A supplier of handling modules to builders of packing lines needs a six-axis collaborative robot arm with a suction gripper. It picks flat packets off a moving belt and sets them down on either side, next to people who work without a fence. Line builders bolt it to their conveyor and wire it into their own cabinet. It must therefore arrive as one unit, with a single supply plug.

Packets stay level while they are carried. The hall is dry but full of cardboard dust, and the arm runs two shifts and is wiped down daily. No electric lead may hang outside the arm, where it would snag. A line fitter must be able to change failed electronics without separating the links. If power fails, the arm must stay where it is.

The conveyor is built from 40 × 40 mm profile with 8 mm slots. A leg stands beside its side beam, 85 mm from it centre to centre, with its top level with the beam's underside. Vacuum comes from valves under the belt. This is a mid-priced product: cost matters, but less than safe, steady running.

| Need | Target or limit |
|---|---|
| Yearly volume | 300 |
| Load on the tool face, gripper included | 3 kg |
| Reach, shoulder axis to gripper centre line | at least 580 mm |
| Joint speed | 150°/s base, shoulder, elbow; 180°/s wrist |
| Swing to each side; turn of the packet | 90°; 180° each way |
| Smallest packet | 110 mm square |
| Repeatability | ±0.1 mm |
| Mass, arm with gripper | at most 17 kg |
| Foot, without plug and socket | within 160 mm square; four M8 on a 120 mm circle |
| Supply | 48 V, 600 W |
| Tool face | ISO 9409-1-50-4-M6 |
| Contact with people | ISO/TS 15066 |
| Dust and wiping water | IP54 |

**Design reasoning**

**Holding the arm out straight**

The hardest case is the plainest one: arm level and stretched, packet hanging at the end. I make the upper arm 300 mm and the forearm 235 mm, and the wrist adds 114 mm. That gives 649 mm to the gripper's centre line, enough to reach 580 mm with the elbow still bent. The load alone asks 3 × 9.81 × 0.649 = 19 N m of the shoulder. The links, drives and gripper add about 42 N m by my mass tally, so the shoulder must hold about 61 N m. The same tally gives 28 N m at the elbow and 8 N m at the first wrist joint. It counts the gripper on top of the 3 kg, so it leans to the safe side.

I could keep the motors in the base and drive the outer joints by belts. That lightens the arm, but belts stretch, and they would fill the space that the leads need. I choose one coaxial drive per joint, each in its own barrel. A wrist with three crossing axes would be narrower, but its middle joint would need a cranked housing of its own. With offset axes each drive has its own barrel, and one wrist housing serves twice.

Each drive is a hollow strain wave reducer with a crossed roller bearing, a frameless motor, a brake and two encoders. A planetary gear would be cheaper, but its backlash acts at the end of a 649 mm arm. The base and shoulder take size 20 at 120:1, the elbow size 17 and the wrist size 14, both at 100:1. With the flexspline held, the motor makes one turn more than the ratio, so 121 or 101.

At 70% efficiency the shoulder motor must give 61 / (121 × 0.7) = 0.72 N m. A larger diameter would be the easy way, but the motor has to stay inside the reducer's 84 mm screw circle. So I take a 70 mm motor and make its stack 22 mm long, rated 0.75 N m. That gives 63.5 N m at the joint. The reducer bears 64 N m on average, and I rate the joint at 62 N m, with a peak of 105.

That leaves 2% in hand. A size 25 reducer would give more, but it is 110 mm across. With the output flange's screws round it, running clearance and a 2.5 mm wall, its barrel comes to about 130 mm instead of 110, on two joints. I keep size 20, but the thin margin stays open: if the weighed arm uses it up, size 25 has to come in, and if the measured efficiency does, a stronger motor.

The elbow gets 0.5 × 101 × 0.7 = 35 N m. The wrist motors could give 18 N m, but their reducers bear only 14 N m on average, so 14 is the rating.

At 150°/s the shoulder motor turns at 25 × 121 = 3,025 rpm. At 0.75 N m for 7.2 A it then generates about 33 V, which a 48 V supply can drive.

The brakes sit on the motor side, where they can be small. The shoulder's 1 N m becomes 121 N m at the joint, the elbow's 0.6 N m becomes 61 and the wrist's 0.3 N m becomes 30. Each is more than its joint has to hold.

**Getting the leads through**

A stainless tube, 13 mm outside and 11.6 mm inside, runs down the middle of every drive. The largest harness plug is 10.2 × 5.2 mm, or 11.45 mm across its corners, so a finished and tested harness can be threaded through. The tube turns with the output, keeps the leads off the fast rotor shaft, and carries the output's angle back to the encoder.

Each joint has its own drive board. Only a power pair and a four-core signal lead therefore pass from joint to joint, and no motor cable does. The cores lie loose and twist up to one turn each way. Ties on both sides of the first five joints keep twist and drag off the plugs. The last joint passes only signals and the tool's small supply, so a small slip ring does there.

The gripper's four 6 mm air tubes can't share an 11.6 mm bore. They run outside, tied to the upper arm, and hang in loops to the gripper. They can still snag, and that is the price of slim joints. A loop could also catch someone's hand, so the tubes must run in one smooth cover held close to the arm from foot to gripper, with a spring that draws in the slack as the joints turn. The model doesn't have this cover yet, and it must be in before release. Its path past the joints, the slack it must take up over the whole swing and turn, and a spring pull that the wrist can bear have still to be worked out.

**Barrels, tubes and caps**

At 300 arms a year a die-casting tool for each housing would not pay. The foot and housings are sand cast in A356 with walls of 3.5 to 4 mm and then bored. Round the reducers the bore leaves 2.5 mm, to save weight. A one-piece cast upper arm would need the full 3.5 mm all the way. Instead I turn a 6061 tube, 2 mm thick at its 89 mm waist, and bond it over 20 mm spigots. At the elbow's 70 N m peak the forearm's bond sees about 70,000 / (π × 34.5² × 20) = 0.9 MPa, which toughened epoxy carries. A round key at each seam sets the link's two axes parallel.

The round drive pieces are turned from 6061 bar, and the rotor shafts from 42CrMo4. The caps are moulded in PC-ABS, because ribs and snap hooks come free in a mould. They snap into the barrel over a foam gasket and come off with a blade. Under the cap the board lies on a heat pad, in easy reach. Between links a 1 mm gap leads round the output flange's rim to a V-ring.

**Standing on the conveyor**

The foot's bolts lie 85 mm apart, so the beam's single slot catches only two of them. A cross rail on the leg takes the other two, and two side rails tie it to the beam. All of it is 40 mm profile, sawn to length, with bought gussets and slot nuts. The foot has scooped pockets for its bolts, so it needs no wider flange.

The gripper has four 30 mm cups, rated 24 N each. A 2.4 kg packet weighs 24 N, so at rest the four hold it four times over. At full swing, friction at the cups must also take 2.4 × 2.62² × 0.649 = 11 N sideways, plus the pull of starting and stopping. The acceleration limit must be set from the cups' grip on the buyer's cardboard. Each cup has its own air line, so one leaking cup doesn't vent the others.

**Putting it together**

Links are bonded first. Drives are built and run in on the bench, then screwed to the link on their output. The barrel slides over, and screws from the cap's end fasten it. The harness is tied, then pad, board and cap go on. The wrist and forearm are built aside from the tool flange inward, the rest from the foot up, and the halves meet at the elbow.

**Against the brief**

- Load of 3 kg: to be tested. On paper the shoulder holds 61 of 62 N m. That is above its reducer's nominal 52 N m, so running always at full stretch leaves (52/61)³ = 62% of catalogue life. The years this gives at two shifts must be reckoned from the real cycle before release. The elbow motor's continuous rating is optimistic for its size and needs a heat run. It must prove at least 28 / (101 × 0.7) = 0.40 N m, or the motor gets a longer stack.
- Reach: met, 649 mm.
- Speeds: to be tested under load. The motor voltage allows them.
- Swing and turn: the base and the last joint give ±360°. The air tubes allow less, and ±90° with ±180° is to be tested with them on, in their cover.
- Packet: met. The cups cover 94 mm square.
- Packets kept level: met. Shoulder, elbow and first wrist axis are parallel, so the first wrist joint can take out the tilt of the arm while the second stands still. Turning the second would tip the packet, so the show at the program's end does that, by 20°, only after the packet has been set down.
- Repeatability: to be tested. One step of the 19-bit output encoder is 0.008 mm at full reach.
- Mass: met by tally, at about 15.2 kg with the gripper. My own budget was 13.0 kg, so the arm is heavier than I wanted. The first one will be weighed.
- Foot: met, 143 × 142 mm, with four M8 on 120 mm.
- Supply: 48 V through a single plug at the foot, met. All six joints at rated torque and full speed would draw about 780 W before motor losses, so the controller caps the sum at 600 W. To be tested.
- Tool face: met.
- Contact with people: missed as long as the air tubes hang in loops that can catch a hand. The rest is to be tested. There are no torque sensors. Contact is read from motor current and from the difference between the two encoders, which is cheaper and less sensitive. At full stretch the base alone swings the gripper at 2.62 × 0.649 = 1.7 m/s, so I give the controller a safety-rated speed limit, set from measured contact forces, at the cost of slower cycles.
- IP54: to be tested. The foot's sole plate and the faces between output flanges and links have no seal in the model yet, and need flange sealant first.
- Holding without power: met by the brakes at standstill. A stop from full speed is to be tested, because the brakes can load their reducers beyond the peaks of 113, 70 and 36 N m. Those peaks are for everyday starts and stops; for a rare emergency stop, catalogues allow such reducers about 191, 143 and 70 N m. The gears' friction adds to the brakes' grip, so at 70% efficiency the base's and shoulder's reducers could see 121 / 0.7 = 173 N m. That leaves them about a tenth, which the test must confirm. With the same 1 N m brake the elbow's would see 101 / 0.7 = 144 N m and have nothing left. So the elbow has a 0.6 N m brake in the same housing: its reducer sees 61 / 0.7 = 87 N m, and the brake still holds twice the 28 N m it has to. The price is a longer stop. The wrist's reducers see 30 / 0.7 = 43 N m, well within their 70.
- No electric lead outside the arm: met, apart from the supply cable and earth lead at the foot.
- Changing electronics without separating links: met. The six drive boards lie under the caps. In a flange of one piece, the last joint would close in the small tool board and the plug of the slip ring's lead. So the tool flange is split: a ring stays on the joint, and seven M3 screws from below free the rest, which brings the board and that plug down with it. The slip ring then draws out under the last cap. The split is one more joint to seal, and its flange sealant must be renewed each time.
- Volume of 300: sand casting, turning and sawing suit it. The caps need moulds in three sizes, and it isn't shown that these pay at 1,800 caps a year. Cost: not costed. Castings, moulds and drives must be quoted.

design.py (build123d, millimetres) builds the pieces and their assembly, and ends with product, the parts list, where each made piece names the folder of its shop programs. Its other words: bodies: what moves as one, the first standing still; joins: how the copies of a body hold; joints: a tree, each at 0 in the pose drawn; couples: gears, screws, belts and cables; cables: drawn only; order: each copy with the way it comes from, and how far; show: about six seconds of the product at work; stands: false if it is held, hung or bolted down; mounted: what a wall, door or bench holds; yearly: how many are made in a year; spec: the ratings, loads, sizes and flows of such a product; drives: what moves each axis; tools: tool points with their payload. Part 1 of 4:

FILE: design.py
"""Six-axis collaborative arm, 3 kg, with a four-cup suction gripper."""
import functools
import math
from dataclasses import dataclass, replace

from build123d import *


# ---------------------------------------------------------------- axes and pose
FOOT_H = 76  # mounting face to the J1 seam
UPPER_ARM = 300  # J2 to J3
FOREARM = 235  # J3 to J4
HEADING = 40  # the arm's plane, from +x
FOREARM_DIP = 23


# ---------------------------------------------------------------- drives
# A drive and its barrel share one frame: z runs from the output face toward the cap, x toward the barrel's branch.
@dataclass(frozen=True)
class Rear:
    """What sits behind the motor. J1 to J3 have one set, the wrist joints another; only J3's brake is weaker, 0.6 N m"""
    name: str
    wall: float  # where the motor housing's end wall begins
    bearing: float  # bore of the rear ball bearing
    bore: float  # through the rotor shaft
    brake_d: float
    brake_circle: float
    brake_torque: float
    clip: tuple  # DIN 471 circlip behind that bearing: groove, width, height of its lugs, and the gap between them
    boss: float  # round the output flange's mouth; the arm's is wide enough for a harness anchor
    relief: float  # of the holes that lighten the end wall
    lap: float  # of the rear cover's skirt on its pilot
    setback: float = 0  # the same pieces stand this much further back behind a long motor

    bearing_z = property(lambda r: r.wall + BEARING_LIP)
    clip_z = property(lambda r: r.bearing_z + BEARING_W)
    case_end = property(lambda r: r.wall + END_WALL)
    back = property(lambda r: r.case_end + RETAINER_T)  # the face that the brake stands on
    skirt_z = property(lambda r: r.case_end - r.lap)
    brake_back = property(lambda r: r.back + BRAKE_L)
    ring_z = property(lambda r: r.brake_back + RING_GAP)
    shaft_end = property(lambda r: r.ring_z + RING_HUB)
    reader_z = property(lambda r: r.brake_back + READER_POST)
    plate_z = property(lambda r: r.reader_z + BOARD_T)  # underside of the rear cover's plate
    end_bearing_z = property(lambda r: r.plate_z + END_FLOAT)
    tube_end = property(lambda r: r.end_bearing_z + END_BEARING_W - TUBE_LIP)
    pad_z = property(lambda r: r.plate_z + REAR_PLATE)
    board_z = property(lambda r: r.pad_z + PAD_T)
    board_top = property(lambda r: r.board_z + BOARD_T)
    bearing_seat = property(lambda r: r.bearing + BEARING_RISE + RETAIN)
    retainer_bore = property(lambda r: r.bearing + BEARING_RISE - 3)
    cover_bore = property(lambda r: r.brake_d + 1)
    relief_circle = property(lambda r: (r.bearing + BEARING_RISE + r.cover_bore) / 2)
    slot_floor = property(lambda r: r.brake_d / 2 - 3)
    brake_seat = property(lambda r: r.bearing - 1)
    brake_flats = property(lambda r: r.bearing - 2.4)
    ring_seat = property(lambda r: r.bearing - 3)


@dataclass(frozen=True)
class Size:
    """A joint size: its barrel and cap, and the catalogue sizes of its reducer and motor"""
    n: int  # reducer size
    ratio: int  # as sold; with the flexspline held, the motor makes one turn more
    rear: Rear
    barrel: float
    centre: float  # output face to the branch's axis
    cap_top: float  # and to the cap's end
    cap_short: float  # the cap's depth on the branch's side
    cap_long: float  # and opposite it
    gear_d: float
    gear_spigot: float
    gear_width: float
    gear_length: float
    gear_shaft: float
    gear_bore: float
    out_circle: float
    out_screws: int
    screws: int  # on the reducer's outer circle, and on the output flange's rim
    motor_d: float
    stack: float
    winding: float  # end windings stand out by this
    stator_bore: float
    stator_rim: float
    rotor_bore: float
    stack_z: float
    lip_seal: float  # outside of the seal at the output end
    v_ring: tuple  # its height and its fitted width
    wave: tuple  # the wave washer's bore, sheet and working height
    case_wall: float = 2.5  # of the motor housing, behind its pilot
    magnet_over: float = 2  # the rotor stands out of the stack by this
    nest: float = 0  # depth of a recess in the motor housing's end wall, in which a long motor's end windings lie round the rear bearing

    r = property(lambda j: j.barrel / 2)
    pitch_d = property(lambda j: 2.54 * j.n)
    gear_circle = property(lambda j: j.gear_d - 6)
    gear_back = property(lambda j: GEAR_Z + j.gear_width)
    shaft_end = property(lambda j: GEAR_Z - BEARING_W + j.gear_length)
    case_z = property(lambda j: j.gear_back + ADAPTER_T)
    case_pilot = property(lambda j: j.motor_d + 6)
    case_d = property(lambda j: j.motor_d + 2 * j.case_wall)
    collar_z = property(lambda j: j.case_z + 1)
    set_screw_z = property(lambda j: j.collar_z + 4)
    rotor_z = property(lambda j: j.stack_z - j.magnet_over)
    rotor_end = property(lambda j: j.stack_z + j.stack + j.magnet_over)
    coil_room = property(lambda j: j.motor_d - 2 * j.stator_rim + 1.6)
    nest_z = property(lambda j: j.rear.wall + j.nest)
    step_z = property(lambda j: j.nest_z + 2.5)  # where the motor housing narrows to the rear cover's pilot
    window_floor = property(lambda j: j.stator_bore / 2 + 2)
    window_z = property(lambda j: j.stack_z + j.stack + 1)
    front_seat = property(lambda j: j.gear_shaft + BEARING_RISE)
    washer_z = property(lambda j: GEAR_Z - BEARING_W - j.wave[2])
    v_ring_z = property(lambda j: OUTER_RING_Z - j.v_ring[1])
    ledge = property(lambda j: j.case_z + CASE_FLANGE)  # the barrel's inner flange, which carries the drive
    ledge_back = property(lambda j: j.ledge + LEDGE_T)
    bundle_x = property(lambda j: j.gear_circle / 2 + SPACER_AF / 2 + BUNDLE_R)  # where the harness lies on the post beside the branch
    cap_seat = property(lambda j: j.barrel - 2 * SEAT_WALL)
    seat_z = property(lambda j: j.ledge_back + 6)
    spot_d = property(lambda j: j.gear_circle + 7)
    rim_circle = property(lambda j: j.gear_d + 6)
    rim_d = property(lambda j: j.gear_d + 12)
    skirt = property(lambda j: j.barrel - 2 * SEAT_WALL)
    link_pilot = property(lambda j: j.gear_d - 4)
    dowel_angle = property(lambda j: 180 / j.screws)
    slant = property(lambda j: math.degrees(math.atan((j.cap_long - j.cap_short) / j.barrel)))
    cap_z = property(lambda j: j.cap_top - (j.cap_short + j.cap_long) / 2)


ARM_REAR = Rear("arm", wall=69.5, bearing=25, bore=19, brake_d=58, brake_circle=51, brake_torque=1.0, clip=(23.9, 3, 4.4, 4.2), boss=30, relief=7, lap=3.5)
WRIST_REAR = Rear("wrist", wall=61.5, bearing=20, bore=14, brake_d=50, brake_circle=43, brake_torque=0.3, clip=(19, 2.6, 4, 3.6), boss=17, relief=6, lap=6)
SETBACK = 6  # of the arm's set on J1 and J2, whose motor is long enough to hold the stretched arm
SHOULDER_REAR = replace(ARM_REAR, wall=ARM_REAR.wall + SETBACK, setback=SETBACK)
S20 = Size(20, 120, SHOULDER_REAR, barrel=110, centre=74, cap_top=159, cap_short=15, cap_long=71, gear_d=90, gear_spigot=70, gear_width=29, gear_length=51.5, gear_shaft=30, gear_bore=21,
           out_circle=62, out_screws=16, screws=12, motor_d=70, stack=22, winding=5, stator_bore=51, stator_rim=2, rotor_bore=40, stack_z=50.5, lip_seal=37, v_ring=(6, 9), wave=(35, 0.5, 2),
           case_wall=1.5, magnet_over=0.5, nest=3)
S17 = Size(17, 100, ARM_REAR, barrel=98, centre=74, cap_top=159, cap_short=18, cap_long=64, gear_d=80, gear_spigot=60, gear_width=26.5, gear_length=56.5, gear_shaft=25, gear_bore=19,
           out_circle=54, out_screws=16, screws=12, motor_d=60, stack=10, winding=4.5, stator_bore=43, stator_rim=1.8, rotor_bore=33, stack_z=53, lip_seal=32, v_ring=(5, 7), wave=(30.6, 0.4, 1.8))
S14 = Size(14, 100, WRIST_REAR, barrel=88, centre=60, cap_top=146, cap_short=20, cap_long=72, gear_d=70, gear_spigot=50, gear_width=23.5, gear_length=52.5, gear_shaft=20, gear_bore=14,
           out_circle=44, out_screws=8, screws=8, motor_d=50, stack=8, winding=4, stator_bore=35, stator_rim=1.6, rotor_bore=26, stack_z=48, lip_seal=26, v_ring=(5, 7), wave=(26.4, 0.4, 1.6))

GEAR_Z, OUTER_RING_Z = 10, 22  # the reducer's output face, and the face of its fixed ring
GEAR_THREAD = 8  # depth of its M3 threads; the holes of its outer ring are taken as tapped too
SHAFT_FLAT, SET_SCREW_L = 0.5, 5  # two flats on its input shaft, and the M4 screws on them
JOURNAL_Z = -2  # its input shaft runs on through the front bearing into a seal
BEARING_W, BEARING_RISE = 7, 12  # series 6800: width, and outside less bore
END_BEARING_BORE, END_BEARING_D, END_BEARING_W, END_FLOAT = 15, 21, 4, 0.25  # a 6702 at the encoder, and the room on each side of it
SEAL_W, SEAL_RISE = 7, 10  # shaft seals at the motor end: width, and outside less bore
LIP_SEAL_W, LIP_SEAL_Z = 4, -3.2  # those at the output end
V_LIP_PRESS, V_GRIP = 0.2, 0.025  # a V-ring's lip is drawn this far into the face that it runs on, and its bore this share under its seat
RIM_T, SPIGOT_L, SPIGOT_RING, TUBE_BOSS = 4, 2.5, 2, 9  # output flange
MOUTH_L, MOUTH_R = 1.5, 1.2  # its bell mouth, which stops the cable tube and keeps the harness off any edge
OUT_SCREW_Z = 1  # seat of the screws in the reducer's output
TUBE_D, TUBE_BORE, TUBE_LIP = 13, 11.6, 0.8  # cable tube, and its stop in the encoder hub; every harness plug passes its bore
ADAPTER_T, CASE_FLANGE, END_WALL, LEDGE_T = 3, 4, 9.5, 6.5
ADAPTER_RELIEF = 2  # depth of the recess that lightens an adapter plate
BEARING_LIP, RETAINER_T, NIP = 1.5, 2, 0.03  # the rear bearing's outer ring lies between a lip and a retainer, whose nose is faced to nip it
CLIP_T, CLIP_SLOT, CLIP_LUG_W, CLIP_HOLE = 1.2, 1.3, 4, 2  # the circlip on its inner ring, and the groove's width, to DIN 471
AIR_GAP = 0.6
NEST_BOSS = 40  # round the rear bearing, inside the end windings
SHAFT_WALL, SHAFT_LIP, SHAFT_WEB = 2, 1.5, 3  # a long rotor's shaft is hollowed: its wall, and what is left at the wave generator and at the far end
LEAD_ANGLES = {"encoder": 45, "motor": 165, "brake": 285}  # where the drive's three leads lie
WINDOW_W, SLOT_WIDE, SLOT_CORNER = 14, 12, 5  # the motor plug's way out of its housing, and the leads' slots in the rear cover
BRAKE_L, BRAKE_SCREW_L = 14, 25  # the brake, and its screws in an end wall without a recess
RING_GAP, RING_H, RING_HUB, RING_D, SENSOR_GAP = 0.5, 13, 5, 35, 0.5  # encoder rings
OUT_RING_D, OUT_RING_BORE, OUT_RING_T = 26, 18, 1.5  # the inner of the two, which is bonded on a clamp hub
COLLAR_Z, COLLAR_W, CROSS_SLIT, CLAMP_SLIT = RING_HUB + 0.5, 4.4, 0.6, 2  # that hub's collar, and the two slits that free half of it
CLAMP_X, CLAMP_SEAT, CLAMP_Z = 9.3, 5, COLLAR_Z + COLLAR_W / 2  # its M2 screw: off the axis, the head's seat, height
POST_CIRCLE, READER_POST, READER_D, READER_EYE = 43, 15, 50, 17.5  # three spacers on the brake carry reader and rear cover
REAR_WALL, REAR_PLATE, REAR_EYE, PIN_ROOM, FLUSH_SINK = 1.5, 5.5, 19, 3, 0.2  # rear cover; its shoulder lies low for the plugs' pins
PAD_T, PAD_NOTCH = 0.5, 4  # heat pad between board and rear cover
BOARD_T, BOARD_D, BOARD_EYE, BOARD_HOLE = 1.6, 70, 15, 3.2  # a harness plug passes the eye
BOARD_ANGLES = (15, 108, 252)  # its screws, which fit one way only
GROMMET_D, GROMMET_LIP, GROMMET_BORE = 18, 1.2, 5.2  # in the eye
SLIP_D, SLIP_L, SLIP_STUB = 12.4, 16, 5  # capsule slip ring of J6; its rotor's stub is as long as thick
SLIP_Z, BUSH_GRIP, SLIP_LOOP = WRIST_REAR.board_z - GROMMET_LIP, 0.4, 22  # its underside, its bush's oversize, and the reach of its lead's service loop
SPACER_AF = 5.5  # across the flats of all M3 spacers
SLEEVE_BORE, SLEEVE_WALL, SLEEVE_L, SLEEVE_SQUEEZE = 4.6, 1, 10, 0.2  # under each harness tie; it draws the cores in from their loose 4.9
BUNDLE_R = SLEEVE_BORE / 2 + SLEEVE_WALL - SLEEVE_SQUEEZE
STRAP_W, STRAP_T, STRAP_HEAD, POST_TIE_RISE = 3.6, 1.2, (6.4, 4.6, 6.2), 20  # harness ties, and the height of those on the posts above the branch's axis
TIE_POST = 50  # the post beside each barrel's branch
ANCHOR_T, ANCHOR_W, ANCHOR_L, ANCHOR_CORNER, ANCHOR_POST = 1.5, 8.5, 48, 3, 5  # harness anchor: its bar, and its spacers on a board; it is bent at one thickness
TONGUE_W, TONGUE_WAIST, TONGUE_NOTCH, TONGUE_RELIEF = 7, 4.6, 4.2, 2  # its tongue, with two notches for the tie
ANCHOR_TIE_Z = 2 * ANCHOR_T + SLEEVE_L / 2
ANCHOR_ANGLES, FLANGE_ANCHOR_CIRCLE, FLANGE_ANCHOR_ANGLES = BOARD_ANGLES[1:], 23, (125, 235)  # its holes for a board, and for an output flange
PLUGS = {"tube signal": ("signal", 59, 22), "branch signal": ("signal", 59, 46), "encoder": ("encoder", 59, 72), "motor": ("motor", 58, 180),
         "brake": ("brake", 59, 276), "tube power": ("harness", 57, 297), "branch power": ("harness", 57, 323), "button": ("button", 59, 0)}  # kind, circle and angle
PLUG_SIZES = {"harness": (10.2, 5.2, 19), "motor": (11.5, 5.2, 19), "signal": (9.5, 4.3, 7.3), "brake": (5.8, 4.3, 7.3), "encoder": (10.8, 4.3, 7.3), "tool": (10.8, 4.3, 7.3),
              "button": (8.3, 4.3, 7.3)}  # mated
POWER_PINS, PIN_HOLE = {"harness": (2, 5), "motor": (3, 3.5)}, 1.8  # count and pitch of the pins that go through the board
SEAM, SEAM_EDGE = 1, 0.3  # open gap between two links; it leads round the output flange's rim to the V-ring

# ---------------------------------------------------------------- fits and holes
PLAY, BOND, RETAIN, PRESS = 0.03, 0.05, 0.02, 0.01  # on the diameter: a pilot, a bonded seat, a ring or dowel in retaining compound, a ground k5 bearing seat
LINK_PLAY = 0.06  # of an output flange's spigot in its link, H7/f7
LEAD_IN = 0.4
CLEAR = {2: 2.4, 3: 3.4, 4: 4.5, 6: 6.6, 8: 9}
PITCH = {2: 0.4, 3: 0.5, 4: 0.7, 5: 0.8, 6: 1, 8: 1.25, 10: 1.5}
HEAD_ROOM = 6  # round an M3 socket head
# Screws go in with threadlocker, M3 in steel at 2 N m and in aluminium at 1.2; spacers, and the screws in boards and rotor encoder rings, at 0.6; M2 at 0.2.
# Flange sealant on both faces of each reducer keeps its grease in, and on the motor housing's flange keeps dust out of the barrel.
# Dowels are h8: bonded in one piece, a slip fit in the other.
LINK_THREAD, DOWEL_D, DOWEL_L = 7, 3, 8  # in the face that an output flange is screwed to


# ---------------------------------------------------------------- housings
WALL, STOCK = 3.5, 1.5  # castings: wall, and machining stock
RING_DEPTH = 10.5  # behind a face with tapped holes
WEB_TOP, WEB_LAP = 39, 2  # where that ring comes close to the barrel's wall, a web joins the two: its height, and its lap on the ring
PILOT_PAST = 0.2  # the ring's bore runs on past its back


@dataclass(frozen=True)
class Branch:
    """The side outlet of a barrel. It ends in a face for the next drive, or in a spigot for a tube."""
    d: float
    length: float  # from the barrel's axis to the seam
    blend: float
    takes: Size = None
    ring: float = RING_DEPTH
    socket: float = 3.5  # wall of the tube's end
    throat: float = 3  # the spigot's bore begins this far before the seam

    spigot = property(lambda b: b.d - 2 * b.socket)
    bore = property(lambda b: b.takes.link_pilot if b.takes else b.spigot - 2 * SPIGOT_WALL)
    end = property(lambda b: b.length + (0 if b.takes else SPIGOT_REACH))


TUBE_WALL, SPIGOT_WALL, SPIGOT_REACH, SPIGOT_PLAY = 2, 4.5, 20, 0.15
# Each spigot is etched and bonded into its tube with toughened epoxy, up to its shoulder. The play is the bond line.
# The bond carries the link's moment, with under 1 MPa of shear at the drives' peak torque. A round key, half in the spigot and half in the tube,
# sets the link's two axes parallel
KEY_W, KEY_ANGLE = 3.1, 90  # its grooves
KEY_RUN = (SPIGOT_REACH + DOWEL_L) / 2 + 0.2
SHOULDER_BRANCH = Branch(108, 68, 12, S20)
ARM_ROOT = Branch(102, 70, 14, socket=4.5)
ARM_HEAD = Branch(96, 70, 15, socket=4)
ELBOW_NECK = Branch(76, 118, 14)
FOREARM_HEAD = Branch(79, 52, 7, throat=12)
WRIST_BRANCH = Branch(86, 54, 9, S14, ring=9.5)
ARM_TUBE_L = UPPER_ARM - ARM_ROOT.length - ARM_HEAD.length
ARM_WAIST, ARM_WAIST_Z = 89, 92
FORE_TUBE_L = FOREARM - ELBOW_NECK.length - FOREARM_HEAD.length
ELBOW_D, ELBOW_END_D, ELBOW_L, ELBOW_CENTRE, ELBOW_EDGE, ELBOW_ROOT_D = 98, 95, 119, 70, 9, 88
COVER_D, COVER_SINK, COVER_T, COVER_EYE, COVER_RECESS = 60, 2.5, 4, 54, 1.5

# ---------------------------------------------------------------- caps
CAP_WALL, CAP_DRAFT, CAP_EDGE, CAP_ROOT = 2.2, 1, 6, 0.8
DISH, DISH_DEPTH = 0.68, 3  # the dished end: its share of the diameter, and its depth
CAP_RING_D, CAP_EYE_D, CAP_DOT_D, CAP_RING_H = 26, 14, 6, 1.5
BUTTON_D, BUTTON_H, BUTTON_RING = 38, 8, (24, 29)  # the hand-guiding button in the middle of the last cap, and its lit status ring
BUTTON_THREAD, BUTTON_PITCH, BUTTON_HOLE, BUTTON_BODY, BUTTON_NUT = 22, 1, 22.3, 8, (25, 3)  # for a 22 mm panel hole, IEC 60947-5-1
SEAT_WALL = 2.5  # of the barrel, where it is bored for the cap's ribs and round the reducer
RIB_COUNT, RIB_W, RIB_DEPTH, RIB_REACH, RIB_DRAFT, RIB_PLAY, RIB_LEAD = 12, 1.4, 3.4, 6, 0.6, 0.3, 0.8  # the one beside the harness is left out
HOOK_COUNT, HOOK_L, HOOK_NOSE = 6, 15, 3.4  # every other rib runs on past the rim as a snap hook: its length to the catch, and beyond
BARB, BARB_LAND, BARB_RETURN = 0.5, 0.6, 60  # the hook's barb; it leads in at 30 degrees, and a blade in the gasket's gap prises it out
CATCH_D, CATCH_W, CATCH_DEPTH = 20, 3, 0.8  # the crescents in the barrel's seat that the barbs snap into
GASKET_GAP, GASKET_T, GASKET_W = 2.1, 3, 2.3  # closed-cell foam, squeezed 30%, outside the cap's toes

# ---------------------------------------------------------------- foot
FOOT_D, FOOT_NECK, FOOT_KNEE, FOOT_WAIST, FOOT_WALL, FOOT_BLEND = 142, 108, 24, 54, 4, 2
BOLT_CIRCLE, BOLT_SEAT, BOLT_SPOT = 120, 9, 16  # four M8 and two 6 mm dowels
SOLE_D, SOLE_T, SOLE_CIRCLE, SOLE_ANGLE, SOLE_THREAD = 141, 3, 124, 32, 6.5  # the plate that closes the foot, and its four M3 screws
SCOOP_R, SCOOP_AT, SCOOP_DRAFT = 24, 75, 1.5
PORT_W, PORT_Z, PORT_FACE, PORT_WALL = 54, 27, 72, 8

# ---------------------------------------------------------------- supply connector: heavy-duty rectangular, size 3A, from the port's face outward
PORT_HOLE, PORT_SCREWS, INSERT_W, INSERT_PLAY, INSERT_Z, INSERT_BACK = 22, 30, 21, 0.5, 9, 14  # that size's cut-out, its two M3 and its insert
SOCKET_FLANGE_W, SOCKET_FLANGE_L, SOCKET_FLANGE_T, SOCKET_W, SOCKET_L = 28, 40, 3.5, 24, 23
HOOD_W, HOOD_CORNER, HOOD_NECK, HOOD_END = 27, 4, 76, 86
LEVER_PIN, LEVER_PINS_Z, LEVER_GAP, LEVER_T, LEVER_TOP, LEVER_LOW, LEVER_BARB = 4, (13, 33), 32, 1.2, 17, 5, 0.3
GLAND_THREAD, GLAND_PITCH, GLAND_GRIP, GLAND_AF, GLAND_L, SUPPLY_D = 20, 1.5, 7, 24, 24, 13
EARTH_D, EARTH_X, LUG_T, LUG_BARREL_D, LUG_BARREL_L = 3, 36, 0.8, 4.4, 6  # the lead that bonds the stand to the socket, and its ring lugs
LUGS = {3: (5.5, 10), 8: (14, 19)}  # by thread: the ring, and from its middle to the barrel's end
EARTH_WASHER = (8.4, 24, 2)

# ---------------------------------------------------------------- stand: 40 x 40 profile with 8 mm slots
RAIL, RAIL_CORNER, RAIL_BORE, RAIL_VOID, RAIL_WALL = 40, 3, 6.8, 6, 2
SLOT_OPEN, SLOT_LIP, SLOT_DEPTH, SLOT_ROOM, SLOT_FLOOR, SLOT_ROUND = 8.2, 4.5, 12.2, 20, 12, 0.5  # slot 8, for drop-in nuts
CROSS_RAIL_L, SIDE_RAIL_L = 134, 75
BEAM_L, LEG_L = 300, 150  # the conveyor's side beam and the leg run on, and are drawn only as far as they carry the stand
RAIL_SINK, RAIL_THREAD = 14, 22  # an M8 screw through each side rail, into the cross rail's bore
GUSSET, GUSSET_W, GUSSET_T, GUSSET_TIP, GUSSET_CHEEK, GUSSET_HOLE = 40, 36, 5, 6, 3, 24
RAIL_Y = BOLT_CIRCLE / 2 * math.cos(math.radians(45))  # cross rail and beam lie under the foot's bolts
SIDE_RAIL_HOLE = 2 * RAIL_Y - RAIL / 2

# ---------------------------------------------------------------- tool flange, ISO 9409-1-50-4-M6
TOOL_L, TOOL_D, TOOL_TOP_D, TOOL_FLOOR = 46, 80, 86, 13
TOOL_RING_T, TOOL_NOSE, TOOL_CIRCLE, TOOL_SINK = 11, 2, 72, 5  # the ring that stays on J6, its pilot, and the M3 screws that hold the flange to it
ISO_FACE, ISO_SPIGOT, ISO_CIRCLE, ISO_RECESS, ISO_RECESS_DEPTH = 63, 6, 50, 31.5, 6.5
ISO_PIN, ISO_PIN_DEPTH, ISO_THREAD = 6, 6.5, 7.5
IO_BOARD_D, IO_POST, IO_PORT_Z, IO_PORT_FACE, IO_PORT_ANGLE = 60, 5, 20, 37.5, 90
IO_SEAT, IO_THREAD, IO_PITCH = 16, 12, 1  # for an M8 panel socket; the plug on its lead passes the thread
IO_BOARD_Z = TOOL_L - TOOL_FLOOR - IO_POST

# ---------------------------------------------------------------- gripper
MOUNT_T, MOUNT_HUB_D, MOUNT_L, MOUNT_PILOT, MOUNT_SINK = 6, 18, 14, 3, 13.6
ROD_D, ROD_L, ROD_NUT = 10, 90, 5  # class 8.8, locked by a thin nut at each end
HUB_D, HUB_L, HUB_FLANGE_D, HUB_FLANGE_T, HUB_CIRCLE, HUB_PILOT = 18, 14, 36, 5, 27, 14
PLATE_D, PLATE_T, PLATE_Z = 114, 3, 90  # its top, below the tool flange
CUP_CIRCLE, CUP_SLOT, SLOT_CIRCLE, SLOT_W, HUB_EYE = 90, 12, 82, 10.5, 14.3
STEM_D, STEM_L, STEM_ABOVE, STEM_HEAD_D, STEM_HEAD_L, STEM_BORE = 10, 50, 9, 18, 13, 4.2
STEM_RELIEF, STEM_ROOT, FITTING_DEPTH = 2.5, 8.4, 6
CUP_THREAD, CUP_PITCH, CUP_CORE, CUP_DEPTH = 9.73, 0.907, 8.8, 8.5  # G1/8
AIR_D = 6
TIE_W, TIE_T, TIE_ANGLE, TIE_TAIL = 4.8, 1.3, -150, 60  # at the waist of the upper arm; where the air tubes lie, from the way ahead
BUNDLE_TIE_D, RISER_TAIL, LOOP_TAIL = 2, 100, 45  # two more ties gather the tubes beside the foot and under the forearm


# ---------------------------------------------------------------- sketches and cutters that many pieces use
def half_section(*corners, plane=Plane.XZ):
    """A closed outline through corners (diameter, z). A third number breaks that corner: a chamfer, or a radius if negative."""
    with BuildSketch(plane) as sketch:
        Polygon(*[(c[0] / 2, c[1]) for c in corners], align=None)
        for d, z, edge in (c for c in corners if len(c) > 2):
            corner = sketch.vertices().sort_by_distance((d / 2, z, 0))[0]
            chamfer(corner, edge) if edge > 0 else fillet(corner, -edge)
    return sketch.sketch


def ring(inner, outer, z0, z1):
    return half_section((inner, z0), (outer, z0), (outer, z1), (inner, z1))


def along_x(z):
    """Sketch plane for a half section whose axis runs along x at height z."""
    return Plane((0, 0, z), x_dir=(0, 0, 1), z_dir=(0, 1, 0))


def x_axis(z):
    return Axis((0, 0, z), (1, 0, 0))


def polar(circle, angle, z=0):
    return Vector(circle / 2 * math.cos(math.radians(angle)), circle / 2 * math.sin(math.radians(angle)), z)


def spaced(count, start=0):
    return [start + k * 360 / count for k in range(count)]


def around(circle, angles, z, down=False):
    """Places on a circle at height z, looking along +z, or along -z."""
    return [Pos(polar(circle, a, z)) * Rot(180 * down, 0, 0) for a in angles]


def radial(d, angles, z):
    """Places on a cylinder of diameter d at height z, looking outward."""
    return [Rot(0, 0, a) * Pos(d / 2, 0, z) * Rot(0, 90, 0) for a in angles]


def drill_depth(d, thread):
    return thread + 3 * PITCH[d]


@functools.cache
def tapped(d, thread):
    """A blind tapped hole under z = 0: the thread, the core hole below it and the drill's point."""
    core, depth = d - PITCH[d], drill_depth(d, thread)
    with BuildPart() as hole:
        revolve(half_section((0, 0), (d, 0), (d, -thread), (core, -thread), (core, -depth), (0, -depth - 0.3 * core)), Axis.Z)
    return hole.part


@functools.cache
def pin_hole(d, depth):
    """A blind reamed hole under z = 0, with its drilled end."""
    with BuildPart() as hole:
        revolve(half_section((0, 0), (d, 0), (d, -depth), (d - 0.2, -depth), (d - 0.2, -depth - 1), (0, -depth - 1 - 0.3 * (d - 0.2))), Axis.Z)
    return hole.part


@functools.cache
def countersink(d, head, sink, depth):
    """Clearance hole under z = 0 for a countersunk screw whose head lies sink below the face."""
    with BuildPart() as hole:
        revolve(half_section((0, 1), (head + 2 * sink + 2, 1), (CLEAR[d], -sink - (head - CLEAR[d]) / 2), (CLEAR[d], -depth), (0, -depth)), Axis.Z)
    return hole.part


@functools.cache
def drive_holes(j):
    """Tapped holes and the dowel hole under a face at z = 0 that takes an output flange."""
    with BuildPart() as holes:
        with PolarLocations(j.rim_circle / 2, j.screws):
            add(tapped(3, LINK_THREAD))
        with Locations(polar(j.rim_circle, j.dowel_angle)):
            add(pin_hole(DOWEL_D + RETAIN, DOWEL_L / 2 + 0.5))
    return holes.part


def gear_angles(j, cartridge):
    """The reducer's outer holes: a few hold the drive together, the others hold it in its barrel."""
    step = 3 if j.screws == 12 else 4
    return [a for k, a in enumerate(spaced(j.screws, 180 / j.screws)) if (k % step == 1) == cartridge]


def branch_face(j, b):
    """The frame of the seam at a branch's end: z points out of the branch, x along the barrel."""
    return Location(Plane((b.length, 0, j.centre), x_dir=(0, 0, 1), z_dir=(1, 0, 0)))


def cap_plane(j, drop=0):
    """The slanted plane of the cap's rim, or one that lies drop below it."""
    return Plane((Pos(0, 0, j.cap_z) * Rot(0, -j.slant, 0) * Pos(0, 0, -drop)))


def rim_z(j, angle):
    """Height of the cap's rim over the barrel's seat."""
    return j.cap_z + polar(j.cap_seat, angle).X * math.tan(math.radians(j.slant))


def key_groove(b, z):
    """The room of a seam's round key, from z on."""
    with BuildPart() as groove:
        with Locations(polar(b.spigot, KEY_ANGLE, z + KEY_RUN / 2)):
            Cylinder(KEY_W / 2, KEY_RUN, rotation=(0, 0, KEY_ANGLE))
    return groove.part


ELBOW_SEAM = Location(Plane((ELBOW_NECK.length, 0, ELBOW_CENTRE), x_dir=(0, 0, 1), z_dir=(1, 0, 0)))
PORT = Location(Plane((0, -PORT_FACE, PORT_Z), x_dir=(1, 0, 0), z_dir=(0, -1, 0)))
PORT_SPOTS = [Pos(0, side * PORT_SCREWS / 2) for side in (1, -1)]
RIB_ANGLES, HOOK_ANGLES, SOLE_ANGLES = spaced(RIB_COUNT)[1:], spaced(HOOK_COUNT, 360 / RIB_COUNT), spaced(4, SOLE_ANGLE)
POST_ANGLES, BRAKE_ANGLES, IO_ANGLES = spaced(3, 75), spaced(3, 105), spaced(3, 60)
RELIEF_ANGLES = [LEAD_ANGLES[lead] + aside for lead in ("encoder", "brake") for aside in (-30, 0, 30)]  # between the brake's screws
SET_ANGLES = (0, 90)
CORNERS, FOOT_DOWELS = spaced(4, 45), spaced(2)
TOOL_ANGLES = spaced(8, 67.5)[:-1]  # the eighth place is taken by the dowel of J6's output flange
SOLE_HOLES = {"bolts": (CLEAR[8], CORNERS), "dowels": (6.3, FOOT_DOWELS)}


# ---------------------------------------------------------------- castings
def branch_outline(b, root, over):
    """Outside of a branch from the barrel's axis on; over is the stock on its machined faces."""
    if b.takes:
        return [(0, 0), (b.d, 0), (b.d, b.length + 2 * over), (0, b.length + 2 * over)]
    spigot = b.spigot - SPIGOT_PLAY + 2 * over
    return [(0, 0), *root, (b.d, b.length + 1.1 * over), (spigot, b.length + 1.5 * over), (spigot, b.end + 2 * over), (0, b.end + 2 * over)]


def branch_room(b, root, over, past):
    """The hollow of a branch as cast, with the thick ring at its end; it runs on by past."""
    room, bore = b.d - 2 * WALL, b.bore - 2 * STOCK * bool(b.takes)
    back, slope = (b.length - b.ring, 1) if b.takes else (b.length - b.throat, 5)
    lip = (bore, back + slope * (b.bore - bore) / (room - b.bore)) + (-1.5,) * bool(over or not b.takes)
    return [(0, 0), *root, (room, back - slope, -2), lip, (bore, b.end + past), (0, b.end + past)]


@functools.cache
def barrel_skin(j, b, over=0):
    """A barrel with its branch blended in, before it is hollowed and cut to length."""
    with BuildPart() as skin:
        with Locations(Rot(0, 0, 180)):
            Cylinder(j.r, 2 * j.cap_top + 20)
        revolve(half_section(*branch_outline(b, [(b.d, 0)], over), plane=along_x(j.centre)), x_axis(j.centre))
        fillet(skin.edges().filter_by(GeomType.BSPLINE), b.blend)
    return skin.part


@functools.cache
def barrel_room(j, b, over=0, past=5):
    """The hollow of a barrel housing: skirt, inner flange, motor room with the cap's seat, and branch."""
    room, skirt, pilot = j.barrel - 2 * WALL, j.skirt - 2 * over, j.case_pilot - 2 * over
    front, cast_back, top = j.ledge - over, j.ledge_back + STOCK, j.cap_top + past
    if over:
        ledge = [(skirt, -past), (skirt, front, -3), (pilot, front, -1.5), (pilot, cast_back, -1.5)]
    else:
        ledge = [(skirt + 2 * SEAM_EDGE, -past), (skirt + 2 * SEAM_EDGE, SEAM), (skirt, SEAM + SEAM_EDGE), (skirt, front, -1), (pilot, front, LEAD_IN), (pilot, j.ledge_back), (j.spot_d, j.ledge_back), (j.spot_d, cast_back)]
    seat = [(room, j.seat_z), (j.cap_seat - 2 * over, j.seat_z + over), (j.cap_seat - 2 * over, top)]
    with BuildPart() as hollow:
        revolve(half_section(*branch_room(b, [(b.d - 2 * WALL - 1, 0)], over, past), plane=along_x(j.centre)), x_axis(j.centre))
        revolve(ring(0, j.barrel, 0, cast_back + 3.5), Axis.Z, mode=Mode.SUBTRACT)  # the barrel's wall runs on up to the flange
        if b.takes:
            Box(b.length - b.ring + WEB_LAP, b.d, WEB_TOP, align=(Align.MIN, Align.CENTER, Align.MIN), mode=Mode.SUBTRACT)
        revolve(half_section((0, -past), *ledge, (room, cast_back, -3), *seat, (0, top)), Axis.Z)
    return hollow.part


def catch_radius(j):
    """From the barrel's axis to the centre of a crescent."""
    return (j.cap_seat - CATCH_D) / 2 + CATCH_DEPTH


def barrel_housing(j, b):
    with BuildPart() as housing:
        add(barrel_skin(j, b))
        split(bisect_by=Plane.XY.offset(SEAM), keep=Keep.TOP)
        split(bisect_by=cap_plane(j, GASKET_GAP), keep=Keep.BOTTOM)
        add(barrel_room(j, b), mode=Mode.SUBTRACT)
        for cartridge, d in ((False, CLEAR[3]), (True, HEAD_ROOM)):  # the wide holes take screw heads of the drive, and clock it
            with Locations(*around(j.gear_circle, gear_angles(j, cartridge), j.ledge + LEDGE_T / 2)):
                Cylinder(d / 2, LEDGE_T, mode=Mode.SUBTRACT)
        with Locations(polar(j.gear_circle, 0, j.ledge + LEDGE_T / 2)):
            Cylinder(1.5, LEDGE_T, mode=Mode.SUBTRACT)  # M3 for the harness's post
        with Locations(*[Rot(0, 0, a) * Pos(catch_radius(j), 0, rim_z(j, a) - HOOK_L - CATCH_W / 2) for a in HOOK_ANGLES]):
            Cylinder(CATCH_D / 2, CATCH_W, rotation=(0, 0, 180), mode=Mode.SUBTRACT)
        with Locations(branch_face(j, b)):
            if b.takes:
                Cylinder(b.bore / 2, 2 * (b.ring + PILOT_PAST), mode=Mode.SUBTRACT)
            add(branch_cuts(b), mode=Mode.SUBTRACT)
    return housing.part


@functools.cache
def branch_cuts(b):
    """Lead-in, and holes or key groove, at the end of a branch, in the frame of its seam."""
    with BuildPart() as cuts:
        if b.takes:
            revolve(half_section((b.bore - 1, 0.5), (b.bore + 2, 0.5), (b.bore - 1, -1)), Axis.Z)
            add(drive_holes(b.takes))
        else:
            revolve(half_section((b.spigot - 2.6, SPIGOT_REACH + 0.5), (b.spigot + 1, SPIGOT_REACH + 0.5), (b.spigot + 1, SPIGOT_REACH - 1.3)), Axis.Z)
            add(key_groove(b, SPIGOT_REACH - KEY_RUN))
    return cuts.part


def make_shoulder_housing():
    return barrel_housing(S20, SHOULDER_BRANCH)


def make_arm_root_housing():
    return barrel_housing(S20, ARM_ROOT)


def make_arm_head_housing():
    return barrel_housing(S17, ARM_HEAD)


def make_forearm_housing():
    return barrel_housing(S14, FOREARM_HEAD)


def make_wrist_housing():
    return barrel_housing(S14, WRIST_BRANCH)


def neck_root(less=0):
    """The elbow's neck narrows from the barrel to the forearm tube."""
    return [(ELBOW_ROOT_D - less, 0), (ELBOW_ROOT_D - less, 20), (ELBOW_NECK.d - less, ELBOW_NECK.length - 16, -120)]


@functools.cache
def elbow_skin(over=0):
    with BuildPart() as skin:
        foot = [(0, -2 * over), (ELBOW_D + 0.1 * over, -2 * over) if over else (ELBOW_D, 0, LEAD_IN)]
        revolve(half_section(*foot, (ELBOW_END_D, ELBOW_L - 1, -ELBOW_EDGE), (COVER_D - 4, ELBOW_L), (0, ELBOW_L), plane=Plane.XZ.rotated((0, 0, 180))), Axis.Z)
        revolve(half_section(*branch_outline(ELBOW_NECK, neck_root(), over), plane=along_x(ELBOW_CENTRE)), x_axis(ELBOW_CENTRE))
        fillet(skin.edges().filter_by(GeomType.BSPLINE), ELBOW_NECK.blend)
    return skin.part


@functools.cache
def elbow_room(over=0, past=5):
    bore, room, seat = S17.link_pilot - 2 * over, ELBOW_D - 2 * WALL, ELBOW_L - COVER_SINK - COVER_T
    lip = (bore, RING_DEPTH, -1.5) if over else (bore, RING_DEPTH)
    mouth = [(COVER_EYE, ELBOW_L + past)] if over else [(COVER_EYE, seat), (COVER_D, seat), (COVER_D, ELBOW_L - 1.2), (COVER_D + 4, ELBOW_L + 0.8), (COVER_D + 4, ELBOW_L + past)]
    with BuildPart() as hollow:
        revolve(half_section((0, -past), (bore, -past), lip, (room, RING_DEPTH + 1, -2), (ELBOW_END_D - 2 * WALL, ELBOW_L - 5, -6),
                             (COVER_D + 12, ELBOW_L - 5, -2), (COVER_D + 4, seat - 3, -2), (COVER_EYE, seat - 3), *mouth, (0, ELBOW_L + past), plane=Plane.XZ.rotated((0, 0, 180))), Axis.Z)
        revolve(half_section(*branch_room(ELBOW_NECK, neck_root(2 * WALL)[:2], over, past), plane=along_x(ELBOW_CENTRE)), x_axis(ELBOW_CENTRE))
    return hollow.part


def make_elbow_housing():
    with BuildPart() as elbow:
        add(elbow_skin())
        add(elbow_room(), mode=Mode.SUBTRACT)
        with Locations(Rot(180, 0, 0)):
            add(branch_cuts(Branch(ELBOW_D, 0, 0, S17)), mode=Mode.SUBTRACT)
        with Locations(ELBOW_SEAM):
            add(branch_cuts(ELBOW_NECK), mode=Mode.SUBTRACT)
    return elbow.part


def make_elbow_cover():
    """Closes the hole that the core leaves in the elbow's end, a little below its face. Nothing behind it needs service."""
    with BuildPart() as cover:
        revolve(half_section((0, COVER_RECESS), (COVER_EYE - 2, COVER_RECESS), (COVER_EYE - 2, 0), (COVER_D - BOND, 0, LEAD_IN), (COVER_D - BOND, COVER_T, 0.8), (0, COVER_T)), Axis.Z)
    return cover.part


def scoop(grow, z):
    """One of the foot's four bolt pockets, from height z up."""
    with BuildPart() as pocket:
        flare = (FOOT_H - z) * math.tan(math.radians(SCOOP_DRAFT))
        with Locations((SCOOP_AT, 0, z)):
            Cone(SCOOP_R + grow, SCOOP_R + grow + flare, FOOT_H + 5 - z, align=(Align.CENTER, Align.CENTER, Align.MIN))
        if not grow:
            fillet(pocket.edges().group_by(Axis.Z)[0], 2)
    return pocket.part


def port_arch(less, face, low):
    """The arched boss for the socket, from the foot's axis out to face; its sides lean in by the draft."""
    r = PORT_W / 2 - less
    with BuildPart() as arch:
        with BuildSketch(Plane.XZ):
            with BuildLine():
                Polyline((-r, PORT_Z), (-r - 1, low), (r + 1, low), (r, PORT_Z))
                ThreePointArc((r, PORT_Z), (0, PORT_Z + r - 1), (-r, PORT_Z))
            make_face()
        extrude(amount=face)
    return arch.part


def foot_room(over=0):
    """The hollow of the foot, with over as stock on its sole, top and pilot."""
    low, top, bore = -over, FOOT_H + over, S20.link_pilot - 2 * over
    inner, neck = FOOT_D - 2 * FOOT_WALL - 1, FOOT_NECK - 2 * FOOT_WALL
    with BuildPart() as hollow:
        revolve(half_section((0, low), (inner + 0.08 * over, low), (inner - 2, FOOT_KNEE - 1, -16), (neck + 1.5, FOOT_WAIST - 1.5, -14), (neck + 0.8, FOOT_H - RING_DEPTH - 1, -2),
                             (bore + 0.4 * over, FOOT_H - RING_DEPTH), (bore, top), (0, top)), Axis.Z)
        for a in CORNERS:
            add(scoop(FOOT_WALL, -5), rotation=(0, 0, a), mode=Mode.SUBTRACT)
        add(port_arch(FOOT_WALL, PORT_FACE - PORT_WALL + 1, low))
        with Locations(Location((0, -PORT_FACE + PORT_WALL, PORT_Z), (-2, 0, 0))):
            Box(PORT_W - 2 * FOOT_WALL + 2.2, 20, 3 * PORT_W, align=(Align.CENTER, Align.MAX, Align.CENTER), mode=Mode.SUBTRACT)
        with Locations(*around(BOLT_CIRCLE + 4, FOOT_DOWELS, 4)):
            Cylinder(8.5, 18, mode=Mode.SUBTRACT)  # bosses for the dowels
    return hollow.part


def foot_skin(over=0):
    """Its outside, with over as stock on its sole, top and socket face."""
    low, top = -over, FOOT_H + over
    with BuildPart() as foot:
        revolve(half_section((0, low), (FOOT_D + 0.05 * over, low), (FOOT_D - 1.2, FOOT_KNEE, -20), (FOOT_NECK + 1.2, FOOT_WAIST, -22), (FOOT_NECK - 0.05 * over, top), (0, top)), Axis.Z)
        for a in CORNERS:
            add(scoop(0, BOLT_SEAT + STOCK), rotation=(0, 0, a), mode=Mode.SUBTRACT)
        add(port_arch(0, PORT_FACE + 3 * over, low))
        fillet([edge for edge in foot.edges() if edge.geom_type not in (GeomType.LINE, GeomType.CIRCLE) and edge.center().Z > 1], FOOT_BLEND)
    return foot.part


def make_foot():
    with BuildPart() as foot:
        add(foot_skin())
        add(foot_room(), mode=Mode.SUBTRACT)
        with Locations(*around(BOLT_CIRCLE, CORNERS, BOLT_SEAT + 3)):
            CounterBoreHole(CLEAR[8] / 2, BOLT_SPOT / 2, 3, BOLT_SEAT + 3)
        with Locations(*around(BOLT_CIRCLE, FOOT_DOWELS, 0, down=True)):
            add(pin_hole(6.05, 8), mode=Mode.SUBTRACT)
        with Locations((0, 0, FOOT_H)):
            add(branch_cuts(Branch(FOOT_NECK, 0, 0, S20)), mode=Mode.SUBTRACT)
        with Locations(*around(SOLE_CIRCLE, SOLE_ANGLES, 0, down=True)):
            add(tapped(3, SOLE_THREAD), mode=Mode.SUBTRACT)
        with Locations(PORT):
            Hole(PORT_HOLE / 2, PORT_WALL + 3)
        with Locations(*[PORT * spot for spot in PORT_SPOTS]):
            Hole(1.5, PORT_WALL + 3)  # M3
    return foot.part


def make_sole_plate():
    """Closes the foot, whose dowels locate it and whose bolts pass through it"""
    with BuildPart() as plate:
        with BuildSketch():
            Circle(SOLE_D / 2)
            for d, angles in SOLE_HOLES.values():
                with Locations(*[polar(BOLT_CIRCLE, a) for a in angles]):
                    Circle(d / 2, mode=Mode.SUBTRACT)
        extrude(amount=SOLE_T)
        with Locations(*around(SOLE_CIRCLE, SOLE_ANGLES, 0, down=True)):
            add(countersink(3, 6.72, FLUSH_SINK, SOLE_T), mode=Mode.SUBTRACT)
    return plate.part

# ---------------------------------------------------------------- stand
@functools.cache
def rail_section():
    lip, floor = RAIL / 2 - SLOT_LIP, RAIL / 2 - SLOT_DEPTH
    side = [(RAIL, SLOT_OPEN / 2), (lip, SLOT_OPEN / 2), (lip, SLOT_ROOM / 2), (floor + (SLOT_ROOM - SLOT_FLOOR) / 2, SLOT_ROOM / 2), (floor, SLOT_FLOOR / 2)]
    voids = RAIL - 2 * RAIL_WALL - RAIL_VOID
    with BuildSketch() as section:
        RectangleRounded(RAIL, RAIL, RAIL_CORNER)
        with PolarLocations(0, 4):
            Polygon(*side, *[(x, -y) for x, y in reversed(side)], align=None, mode=Mode.SUBTRACT)
        fillet([corner for corner in section.vertices() if min(abs(corner.X), abs(corner.Y)) < SLOT_ROOM / 2 + 1], SLOT_ROUND)
        with GridLocations(voids, voids, 2, 2):
            RectangleRounded(RAIL_VOID, RAIL_VOID, RAIL_CORNER - RAIL_WALL, mode=Mode.SUBTRACT)
        Circle(RAIL_BORE / 2, mode=Mode.SUBTRACT)
    return section.sketch


def rail(length):
    with BuildPart() as profile:
        extrude(rail_section(), amount=length)
    return profile.part


def make_stand_beam():
    return rail(BEAM_L)


def make_stand_leg():
    return rail(LEG_L)


CROSS_RAIL_ENDS = [Rot(180, 0, 0), Pos(0, 0, CROSS_RAIL_L)]
SIDE_RAIL_SEAT = radial(RAIL - 2 * SLOT_DEPTH - 0.6, [0], SIDE_RAIL_HOLE)[0]  # spot-faced into the slot's floor


def make_cross_rail():
    with BuildPart() as profile:
        add(rail(CROSS_RAIL_L))
        with Locations(*CROSS_RAIL_ENDS):
            Hole(4, RAIL_THREAD)  # M8
    return profile.part


def make_side_rail():
    with BuildPart() as profile:
        add(rail(SIDE_RAIL_L))
        with Locations(SIDE_RAIL_SEAT * Pos(0, 0, RAIL / 2)):
            CounterBoreHole(CLEAR[8] / 2, RAIL_SINK / 2, RAIL / 2, RAIL)
    return profile.part


# ---------------------------------------------------------------- tubes
def link_tube(length, low, high, waist=None):
    """A turned tube between two branches: a socket at each end, with a groove for the key."""
    socket = SPIGOT_REACH + 1
    with BuildPart() as tube:
        with BuildSketch(Plane.XZ):
            with BuildLine():
                ends = ((low.d / 2, LEAD_IN), (high.d / 2, length - LEAD_IN))
                if waist:
                    outside = ThreePointArc(ends[0], waist, ends[1])
                else:
                    outside = Line(*ends)
                Polyline(ends[1], (high.d / 2 - LEAD_IN, length), (high.spigot / 2 + 0.5, length), (high.spigot / 2, length - 0.5), (high.spigot / 2, length - socket))
                Polyline(ends[0], (low.d / 2 - LEAD_IN, 0), (low.spigot / 2 + 0.5, 0), (low.spigot / 2, 0.5), (low.spigot / 2, socket))
                inside = [(outside @ t) - Vector(TUBE_WALL, 0) for t in (0.2, waist[1] / length, 0.8)] if waist else []
                if waist:
                    Line((low.spigot / 2, socket), inside[0])
                    ThreePointArc(*inside)
                    Line(inside[2], (high.spigot / 2, length - socket))
                else:
                    Line((low.spigot / 2, socket), (high.spigot / 2, length - socket))
            make_face()
        revolve(axis=Axis.Z)
        for mouth, b in tube_mouths(length, low, high):
            with Locations(mouth):
                add(key_groove(b, 0), mode=Mode.SUBTRACT)
    return tube.part


def tube_mouths(length, low, high):
    """The seam at each end of a tube, with the branch that meets it there."""
    return [(Pos(), low), (Pos(0, 0, length) * Rot(180, 0, 0), high)]


ARM_TUBE = (ARM_TUBE_L, ARM_ROOT, ARM_HEAD, (ARM_WAIST / 2, ARM_WAIST_Z))
FORE_TUBE = (FORE_TUBE_L, ELBOW_NECK, FOREARM_HEAD)


def make_upper_arm_tube():
    return link_tube(*ARM_TUBE)


def make_forearm_tube():
    return link_tube(*FORE_TUBE)


# ---------------------------------------------------------------- caps
def cap_diameter(j, z):
    return j.barrel - 2 * (z - j.cap_z) * math.tan(math.radians(CAP_DRAFT))


@functools.cache
def cap_outside(j, button=False):
    """The cap as one solid, before its rim is cut: a dished end, with a centre ring and dot, or with the button's hole."""
    top, low, dish = j.cap_top, j.cap_top - j.cap_long - 5, round(DISH * j.barrel)
    floor = top - DISH_DEPTH
    if button:
        middle = [(BUTTON_HOLE + 0.2, floor), (BUTTON_HOLE, floor - CAP_WALL), (BUTTON_HOLE - 0.2, floor - CAP_WALL - 1), (0, floor - CAP_WALL - 1)]
    else:
        crest = floor + CAP_RING_H
        middle = [(CAP_RING_D, floor, -CAP_ROOT), (CAP_RING_D - 3, crest, -1), (CAP_EYE_D + 3, crest, -1), (CAP_EYE_D, floor, -CAP_ROOT), (CAP_DOT_D + 2, floor, -CAP_ROOT), (CAP_DOT_D - 1, crest, -1), (0, crest)]
    with BuildPart() as cap:
        revolve(half_section((0, low), (cap_diameter(j, low), low), (cap_diameter(j, top), top, -CAP_EDGE), (dish, top, -3), (dish - 9, floor, -3), *middle, plane=Plane.XZ.rotated((0, 0, 180))), Axis.Z)
    return cap.part


def rib_tip(j, angle):
    return rim_z(j, angle) - (HOOK_L + HOOK_NOSE if angle in HOOK_ANGLES else RIB_REACH)


@functools.cache
def cap_ribs(j, toes):
    """The ribs down the cap's wall, or their toes, which reach past the rim and stand in the barrel's seat. The long toes are the hooks."""
    inner, outer, crest = j.cap_seat / 2 - RIB_DEPTH, (j.cap_seat - RIB_PLAY) / 2, j.cap_seat / 2 + BARB
    lean = 1 / math.tan(math.radians(BARB_RETURN))
    with BuildPart() as ribs:
        for angle in RIB_ANGLES:
            tip = rib_tip(j, angle)
            catch = tip + HOOK_NOSE
            hook = [(crest, catch - BARB * lean - BARB_LAND), (crest, catch - BARB * lean), (outer, catch + RIB_PLAY / 2 * lean), (outer, j.cap_top)]
            plain = [(outer, tip + RIB_LEAD), (outer + (j.cap_top - tip) * math.tan(math.radians(RIB_DRAFT)), j.cap_top)]
            with BuildPart(mode=Mode.PRIVATE) as rib:
                with BuildSketch(Plane.XY.offset(tip)):
                    with Locations(((inner + j.r) / 2, 0)):
                        Rectangle(j.r - inner, RIB_W)
                extrude(amount=j.cap_top - tip, taper=-RIB_DRAFT)
                if toes:
                    with BuildSketch(Plane.XZ):
                        Polygon((0, tip), (outer - RIB_LEAD, tip), *(hook if angle in HOOK_ANGLES else plain), (0, j.cap_top), align=None)
                    extrude(amount=2 * RIB_W, both=True, mode=Mode.INTERSECT)
            add(rib.part, rotation=(0, 0, angle))
        if toes:
            split(bisect_by=cap_plane(j), keep=Keep.BOTTOM)
    return ribs.part


@functools.cache
def cap_inside(j):
    """The room under the cap, less its ribs."""
    top, low, dish = j.cap_top - CAP_WALL, j.cap_top - j.cap_long - 8, round(DISH * j.barrel)
    floor = top - DISH_DEPTH
    with BuildPart() as room:
        revolve(half_section((0, low), (cap_diameter(j, low) - 2 * CAP_WALL, low), (cap_diameter(j, top) - 2 * CAP_WALL, top, CAP_WALL - CAP_EDGE), (dish + 1.4, top, -1), (dish - 7.6, floor, -5),
                             (0, floor), plane=Plane.XZ.rotated((0, 0, 180))), Axis.Z)
        add(cap_ribs(j, False), mode=Mode.SUBTRACT)
    return room.part


def cap(j, button=False):
    with BuildPart() as shell:
        add(cap_outside(j, button))
        add(cap_inside(j), mode=Mode.SUBTRACT)
        split(bisect_by=cap_plane(j), keep=Keep.TOP)
        add(cap_ribs(j, True))
    return shell.part


def gasket_ovals(j):
    """Half axes of the gasket's outer and inner edge."""
    return [(r / math.cos(math.radians(j.slant)), r) for r in (j.r - 0.2, j.r - 0.2 - GASKET_W)]


def gasket(j):
    outer, inner = gasket_ovals(j)
    with BuildPart() as foam:
        with BuildSketch():
            Ellipse(*outer)
            Ellipse(*inner, mode=Mode.SUBTRACT)
        extrude(amount=GASKET_T)
    return foam.part


# ---------------------------------------------------------------- made pieces of a drive
def flange_blank(j):
    """The output flange as turned. From the reducer outward its bore holds front bearing, wave washer, seal and cable tube."""
    seat, tube, hub, floor, boss = j.front_seat + RETAIN, TUBE_D + BOND, j.gear_spigot + 5, LIP_SEAL_Z - 2, j.rear.boss
    with BuildPart() as flange:
        revolve(half_section((TUBE_BORE, -TUBE_BOSS, -MOUTH_R), (boss, -TUBE_BOSS, LEAD_IN), (boss, floor, -0.8), (j.lip_seal + 4, floor, LEAD_IN), (j.lip_seal + 4, -SPIGOT_L, -0.8),
                             (j.link_pilot - LINK_PLAY, -SPIGOT_L, LEAD_IN), (j.link_pilot - LINK_PLAY, 0), (j.rim_d, 0, LEAD_IN), (j.rim_d, RIM_T, LEAD_IN), (hub, RIM_T, -0.8), (hub, j.v_ring_z, LEAD_IN),
                             (j.gear_spigot + PLAY, j.v_ring_z, LEAD_IN), (j.gear_spigot + PLAY, GEAR_Z), (seat, GEAR_Z, LEAD_IN), (seat, j.washer_z), (j.lip_seal, j.washer_z, 0.3), (j.lip_seal, LIP_SEAL_Z),
                             (tube, LIP_SEAL_Z, 0.3), (tube, MOUTH_L - TUBE_BOSS), (TUBE_BORE, MOUTH_L - TUBE_BOSS)), Axis.Z)
    return flange.part


def flange_relief(j):
    """Inner and outer diameter of the recess that lightens an output flange."""
    return j.front_seat + 4, j.link_pilot - 2 * SPIGOT_RING


def output_flange(j):
    """Takes the reducer's output to the next link."""
    with BuildPart() as flange:
        add(flange_blank(j))
        revolve(ring(*flange_relief(j), -SPIGOT_L, 0), Axis.Z, mode=Mode.SUBTRACT)
        with Locations(*around(j.out_circle, spaced(j.out_screws), 0, down=True)):
            CounterBoreHole(CLEAR[3] / 2, HEAD_ROOM / 2, OUT_SCREW_Z, GEAR_Z)
        with Locations(*around(j.rim_circle, spaced(j.screws), RIM_T)):
            Hole(CLEAR[3] / 2, RIM_T)
        with Locations(polar(j.rim_circle, j.dowel_angle, RIM_T)):
            Hole(DOWEL_D / 2 + 0.025, RIM_T)
        if j.rear is not WRIST_REAR:
            with Locations(*around(FLANGE_ANCHOR_CIRCLE, FLANGE_ANCHOR_ANGLES, LIP_SEAL_Z)):
                Hole(1.5, TUBE_BOSS)  # M3 for a harness anchor, on the seal's dry side
    return flange.part


def lead_way(angle, floor, width, z0, z1):
    """A slot from outside in to the radius floor, with the round corners that a mill leaves."""
    with BuildPart() as slot:
        with BuildSketch(Plane.XY.offset(z0).rotated((0, 0, angle))):
            with Locations((floor, 0)):
                RectangleRounded(30, width, SLOT_CORNER, align=(Align.MIN, Align.CENTER))
        extrude(amount=z1 - z0)
    return slot.part


def adapter_blank(j):
    """The adapter plate as turned."""
    seal, z, pilot = j.gear_shaft + SEAL_RISE, j.gear_back, j.motor_d + BOND - PLAY
    with BuildPart() as plate:
        revolve(half_section((seal, z + 1.5 - SEAL_W, 0.5), (seal + 3.5, z + 1.5 - SEAL_W, 0.3), (seal + 3.5, z - 1.5), (j.gear_spigot - PLAY, z - 1.5, 0.3), (j.gear_spigot - PLAY, z),
                             (j.gear_d, z, 0.3), (j.gear_d, j.case_z, 0.3), (pilot, j.case_z), (pilot, j.case_z + 1.5, 0.3), (pilot - 5, j.case_z + 1.5), (pilot - 5, z + 2.5),
                             (seal - 5, z + 2.5), (seal - 5, z + 1.5), (seal, z + 1.5)), Axis.Z)
    return plate.part


def adapter_relief(j):
    """Inner and outer diameter, floor and top of the recess between an adapter plate's seal and its pilot."""
    top = j.gear_back + 2.5
    return j.gear_shaft + SEAL_RISE + 4, j.motor_d - 5.5, top - ADAPTER_RELIEF, top


def adapter_plate(j):
    """Centres the motor on the reducer, and holds the seal that keeps the grease in."""
    with BuildPart() as plate:
        add(adapter_blank(j))
        revolve(ring(*adapter_relief(j)), Axis.Z, mode=Mode.SUBTRACT)
        with Locations(*around(j.gear_circle, spaced(j.screws, 180 / j.screws), j.case_z)):
            Hole(CLEAR[3] / 2, ADAPTER_T)
    return plate.part


def case_blank(j):
    """The motor housing as turned."""
    r, bore, rim = j.rear, j.motor_d + BOND, j.coil_room
    seat, end, pilot_end = r.bearing_seat, r.case_end, j.ledge_back + 1
    with BuildPart() as case:
        revolve(half_section((bore, j.case_z, LEAD_IN), (j.gear_d, j.case_z, 0.3), (j.gear_d, j.ledge, 0.3), (j.case_pilot - PLAY, j.ledge), (j.case_pilot - PLAY, pilot_end), (j.case_d, pilot_end + 1),
                             (j.case_d, j.step_z, LEAD_IN), (r.cover_bore - PLAY, j.step_z, -0.8), (r.cover_bore - PLAY, end, LEAD_IN), (seat, end, 0.3), (seat, r.bearing_z),
                             (r.retainer_bore, r.bearing_z), (r.retainer_bore, r.wall, 0.3), (rim, r.wall), (rim, j.stack_z + j.stack), (bore, j.stack_z + j.stack)), Axis.Z)
    return case.part


def winding_nest(j):
    """Inner and outer diameter, mouth and floor of the recess for the end windings."""
    return NEST_BOSS, j.coil_room, j.rear.wall, j.nest_z


def motor_housing(j):
    """The stator is bonded against its shoulder; the end wall holds the rear bearing against a lip, and the retainer and brake behind it.
    The motor's lead leaves backward through a window and stays inside the pilot's diameter, so the barrel slides over it."""
    r, end = j.rear, j.rear.case_end
    with BuildPart() as case:
        add(case_blank(j))
        if j.nest:
            revolve(ring(*winding_nest(j)), Axis.Z, mode=Mode.SUBTRACT)
        with Locations(*around(j.gear_circle, spaced(j.screws, 180 / j.screws), j.ledge)):
            Hole(CLEAR[3] / 2, CASE_FLANGE)
        with Locations(*around(r.brake_circle, BRAKE_ANGLES, end)):
            Hole(1.5, END_WALL)  # M3
        with Locations(*around(r.relief_circle, RELIEF_ANGLES, end)):
            Hole(r.relief / 2, END_WALL)
        add(lead_way(LEAD_ANGLES["motor"], j.window_floor, WINDOW_W, j.window_z, end), mode=Mode.SUBTRACT)
    return case.part
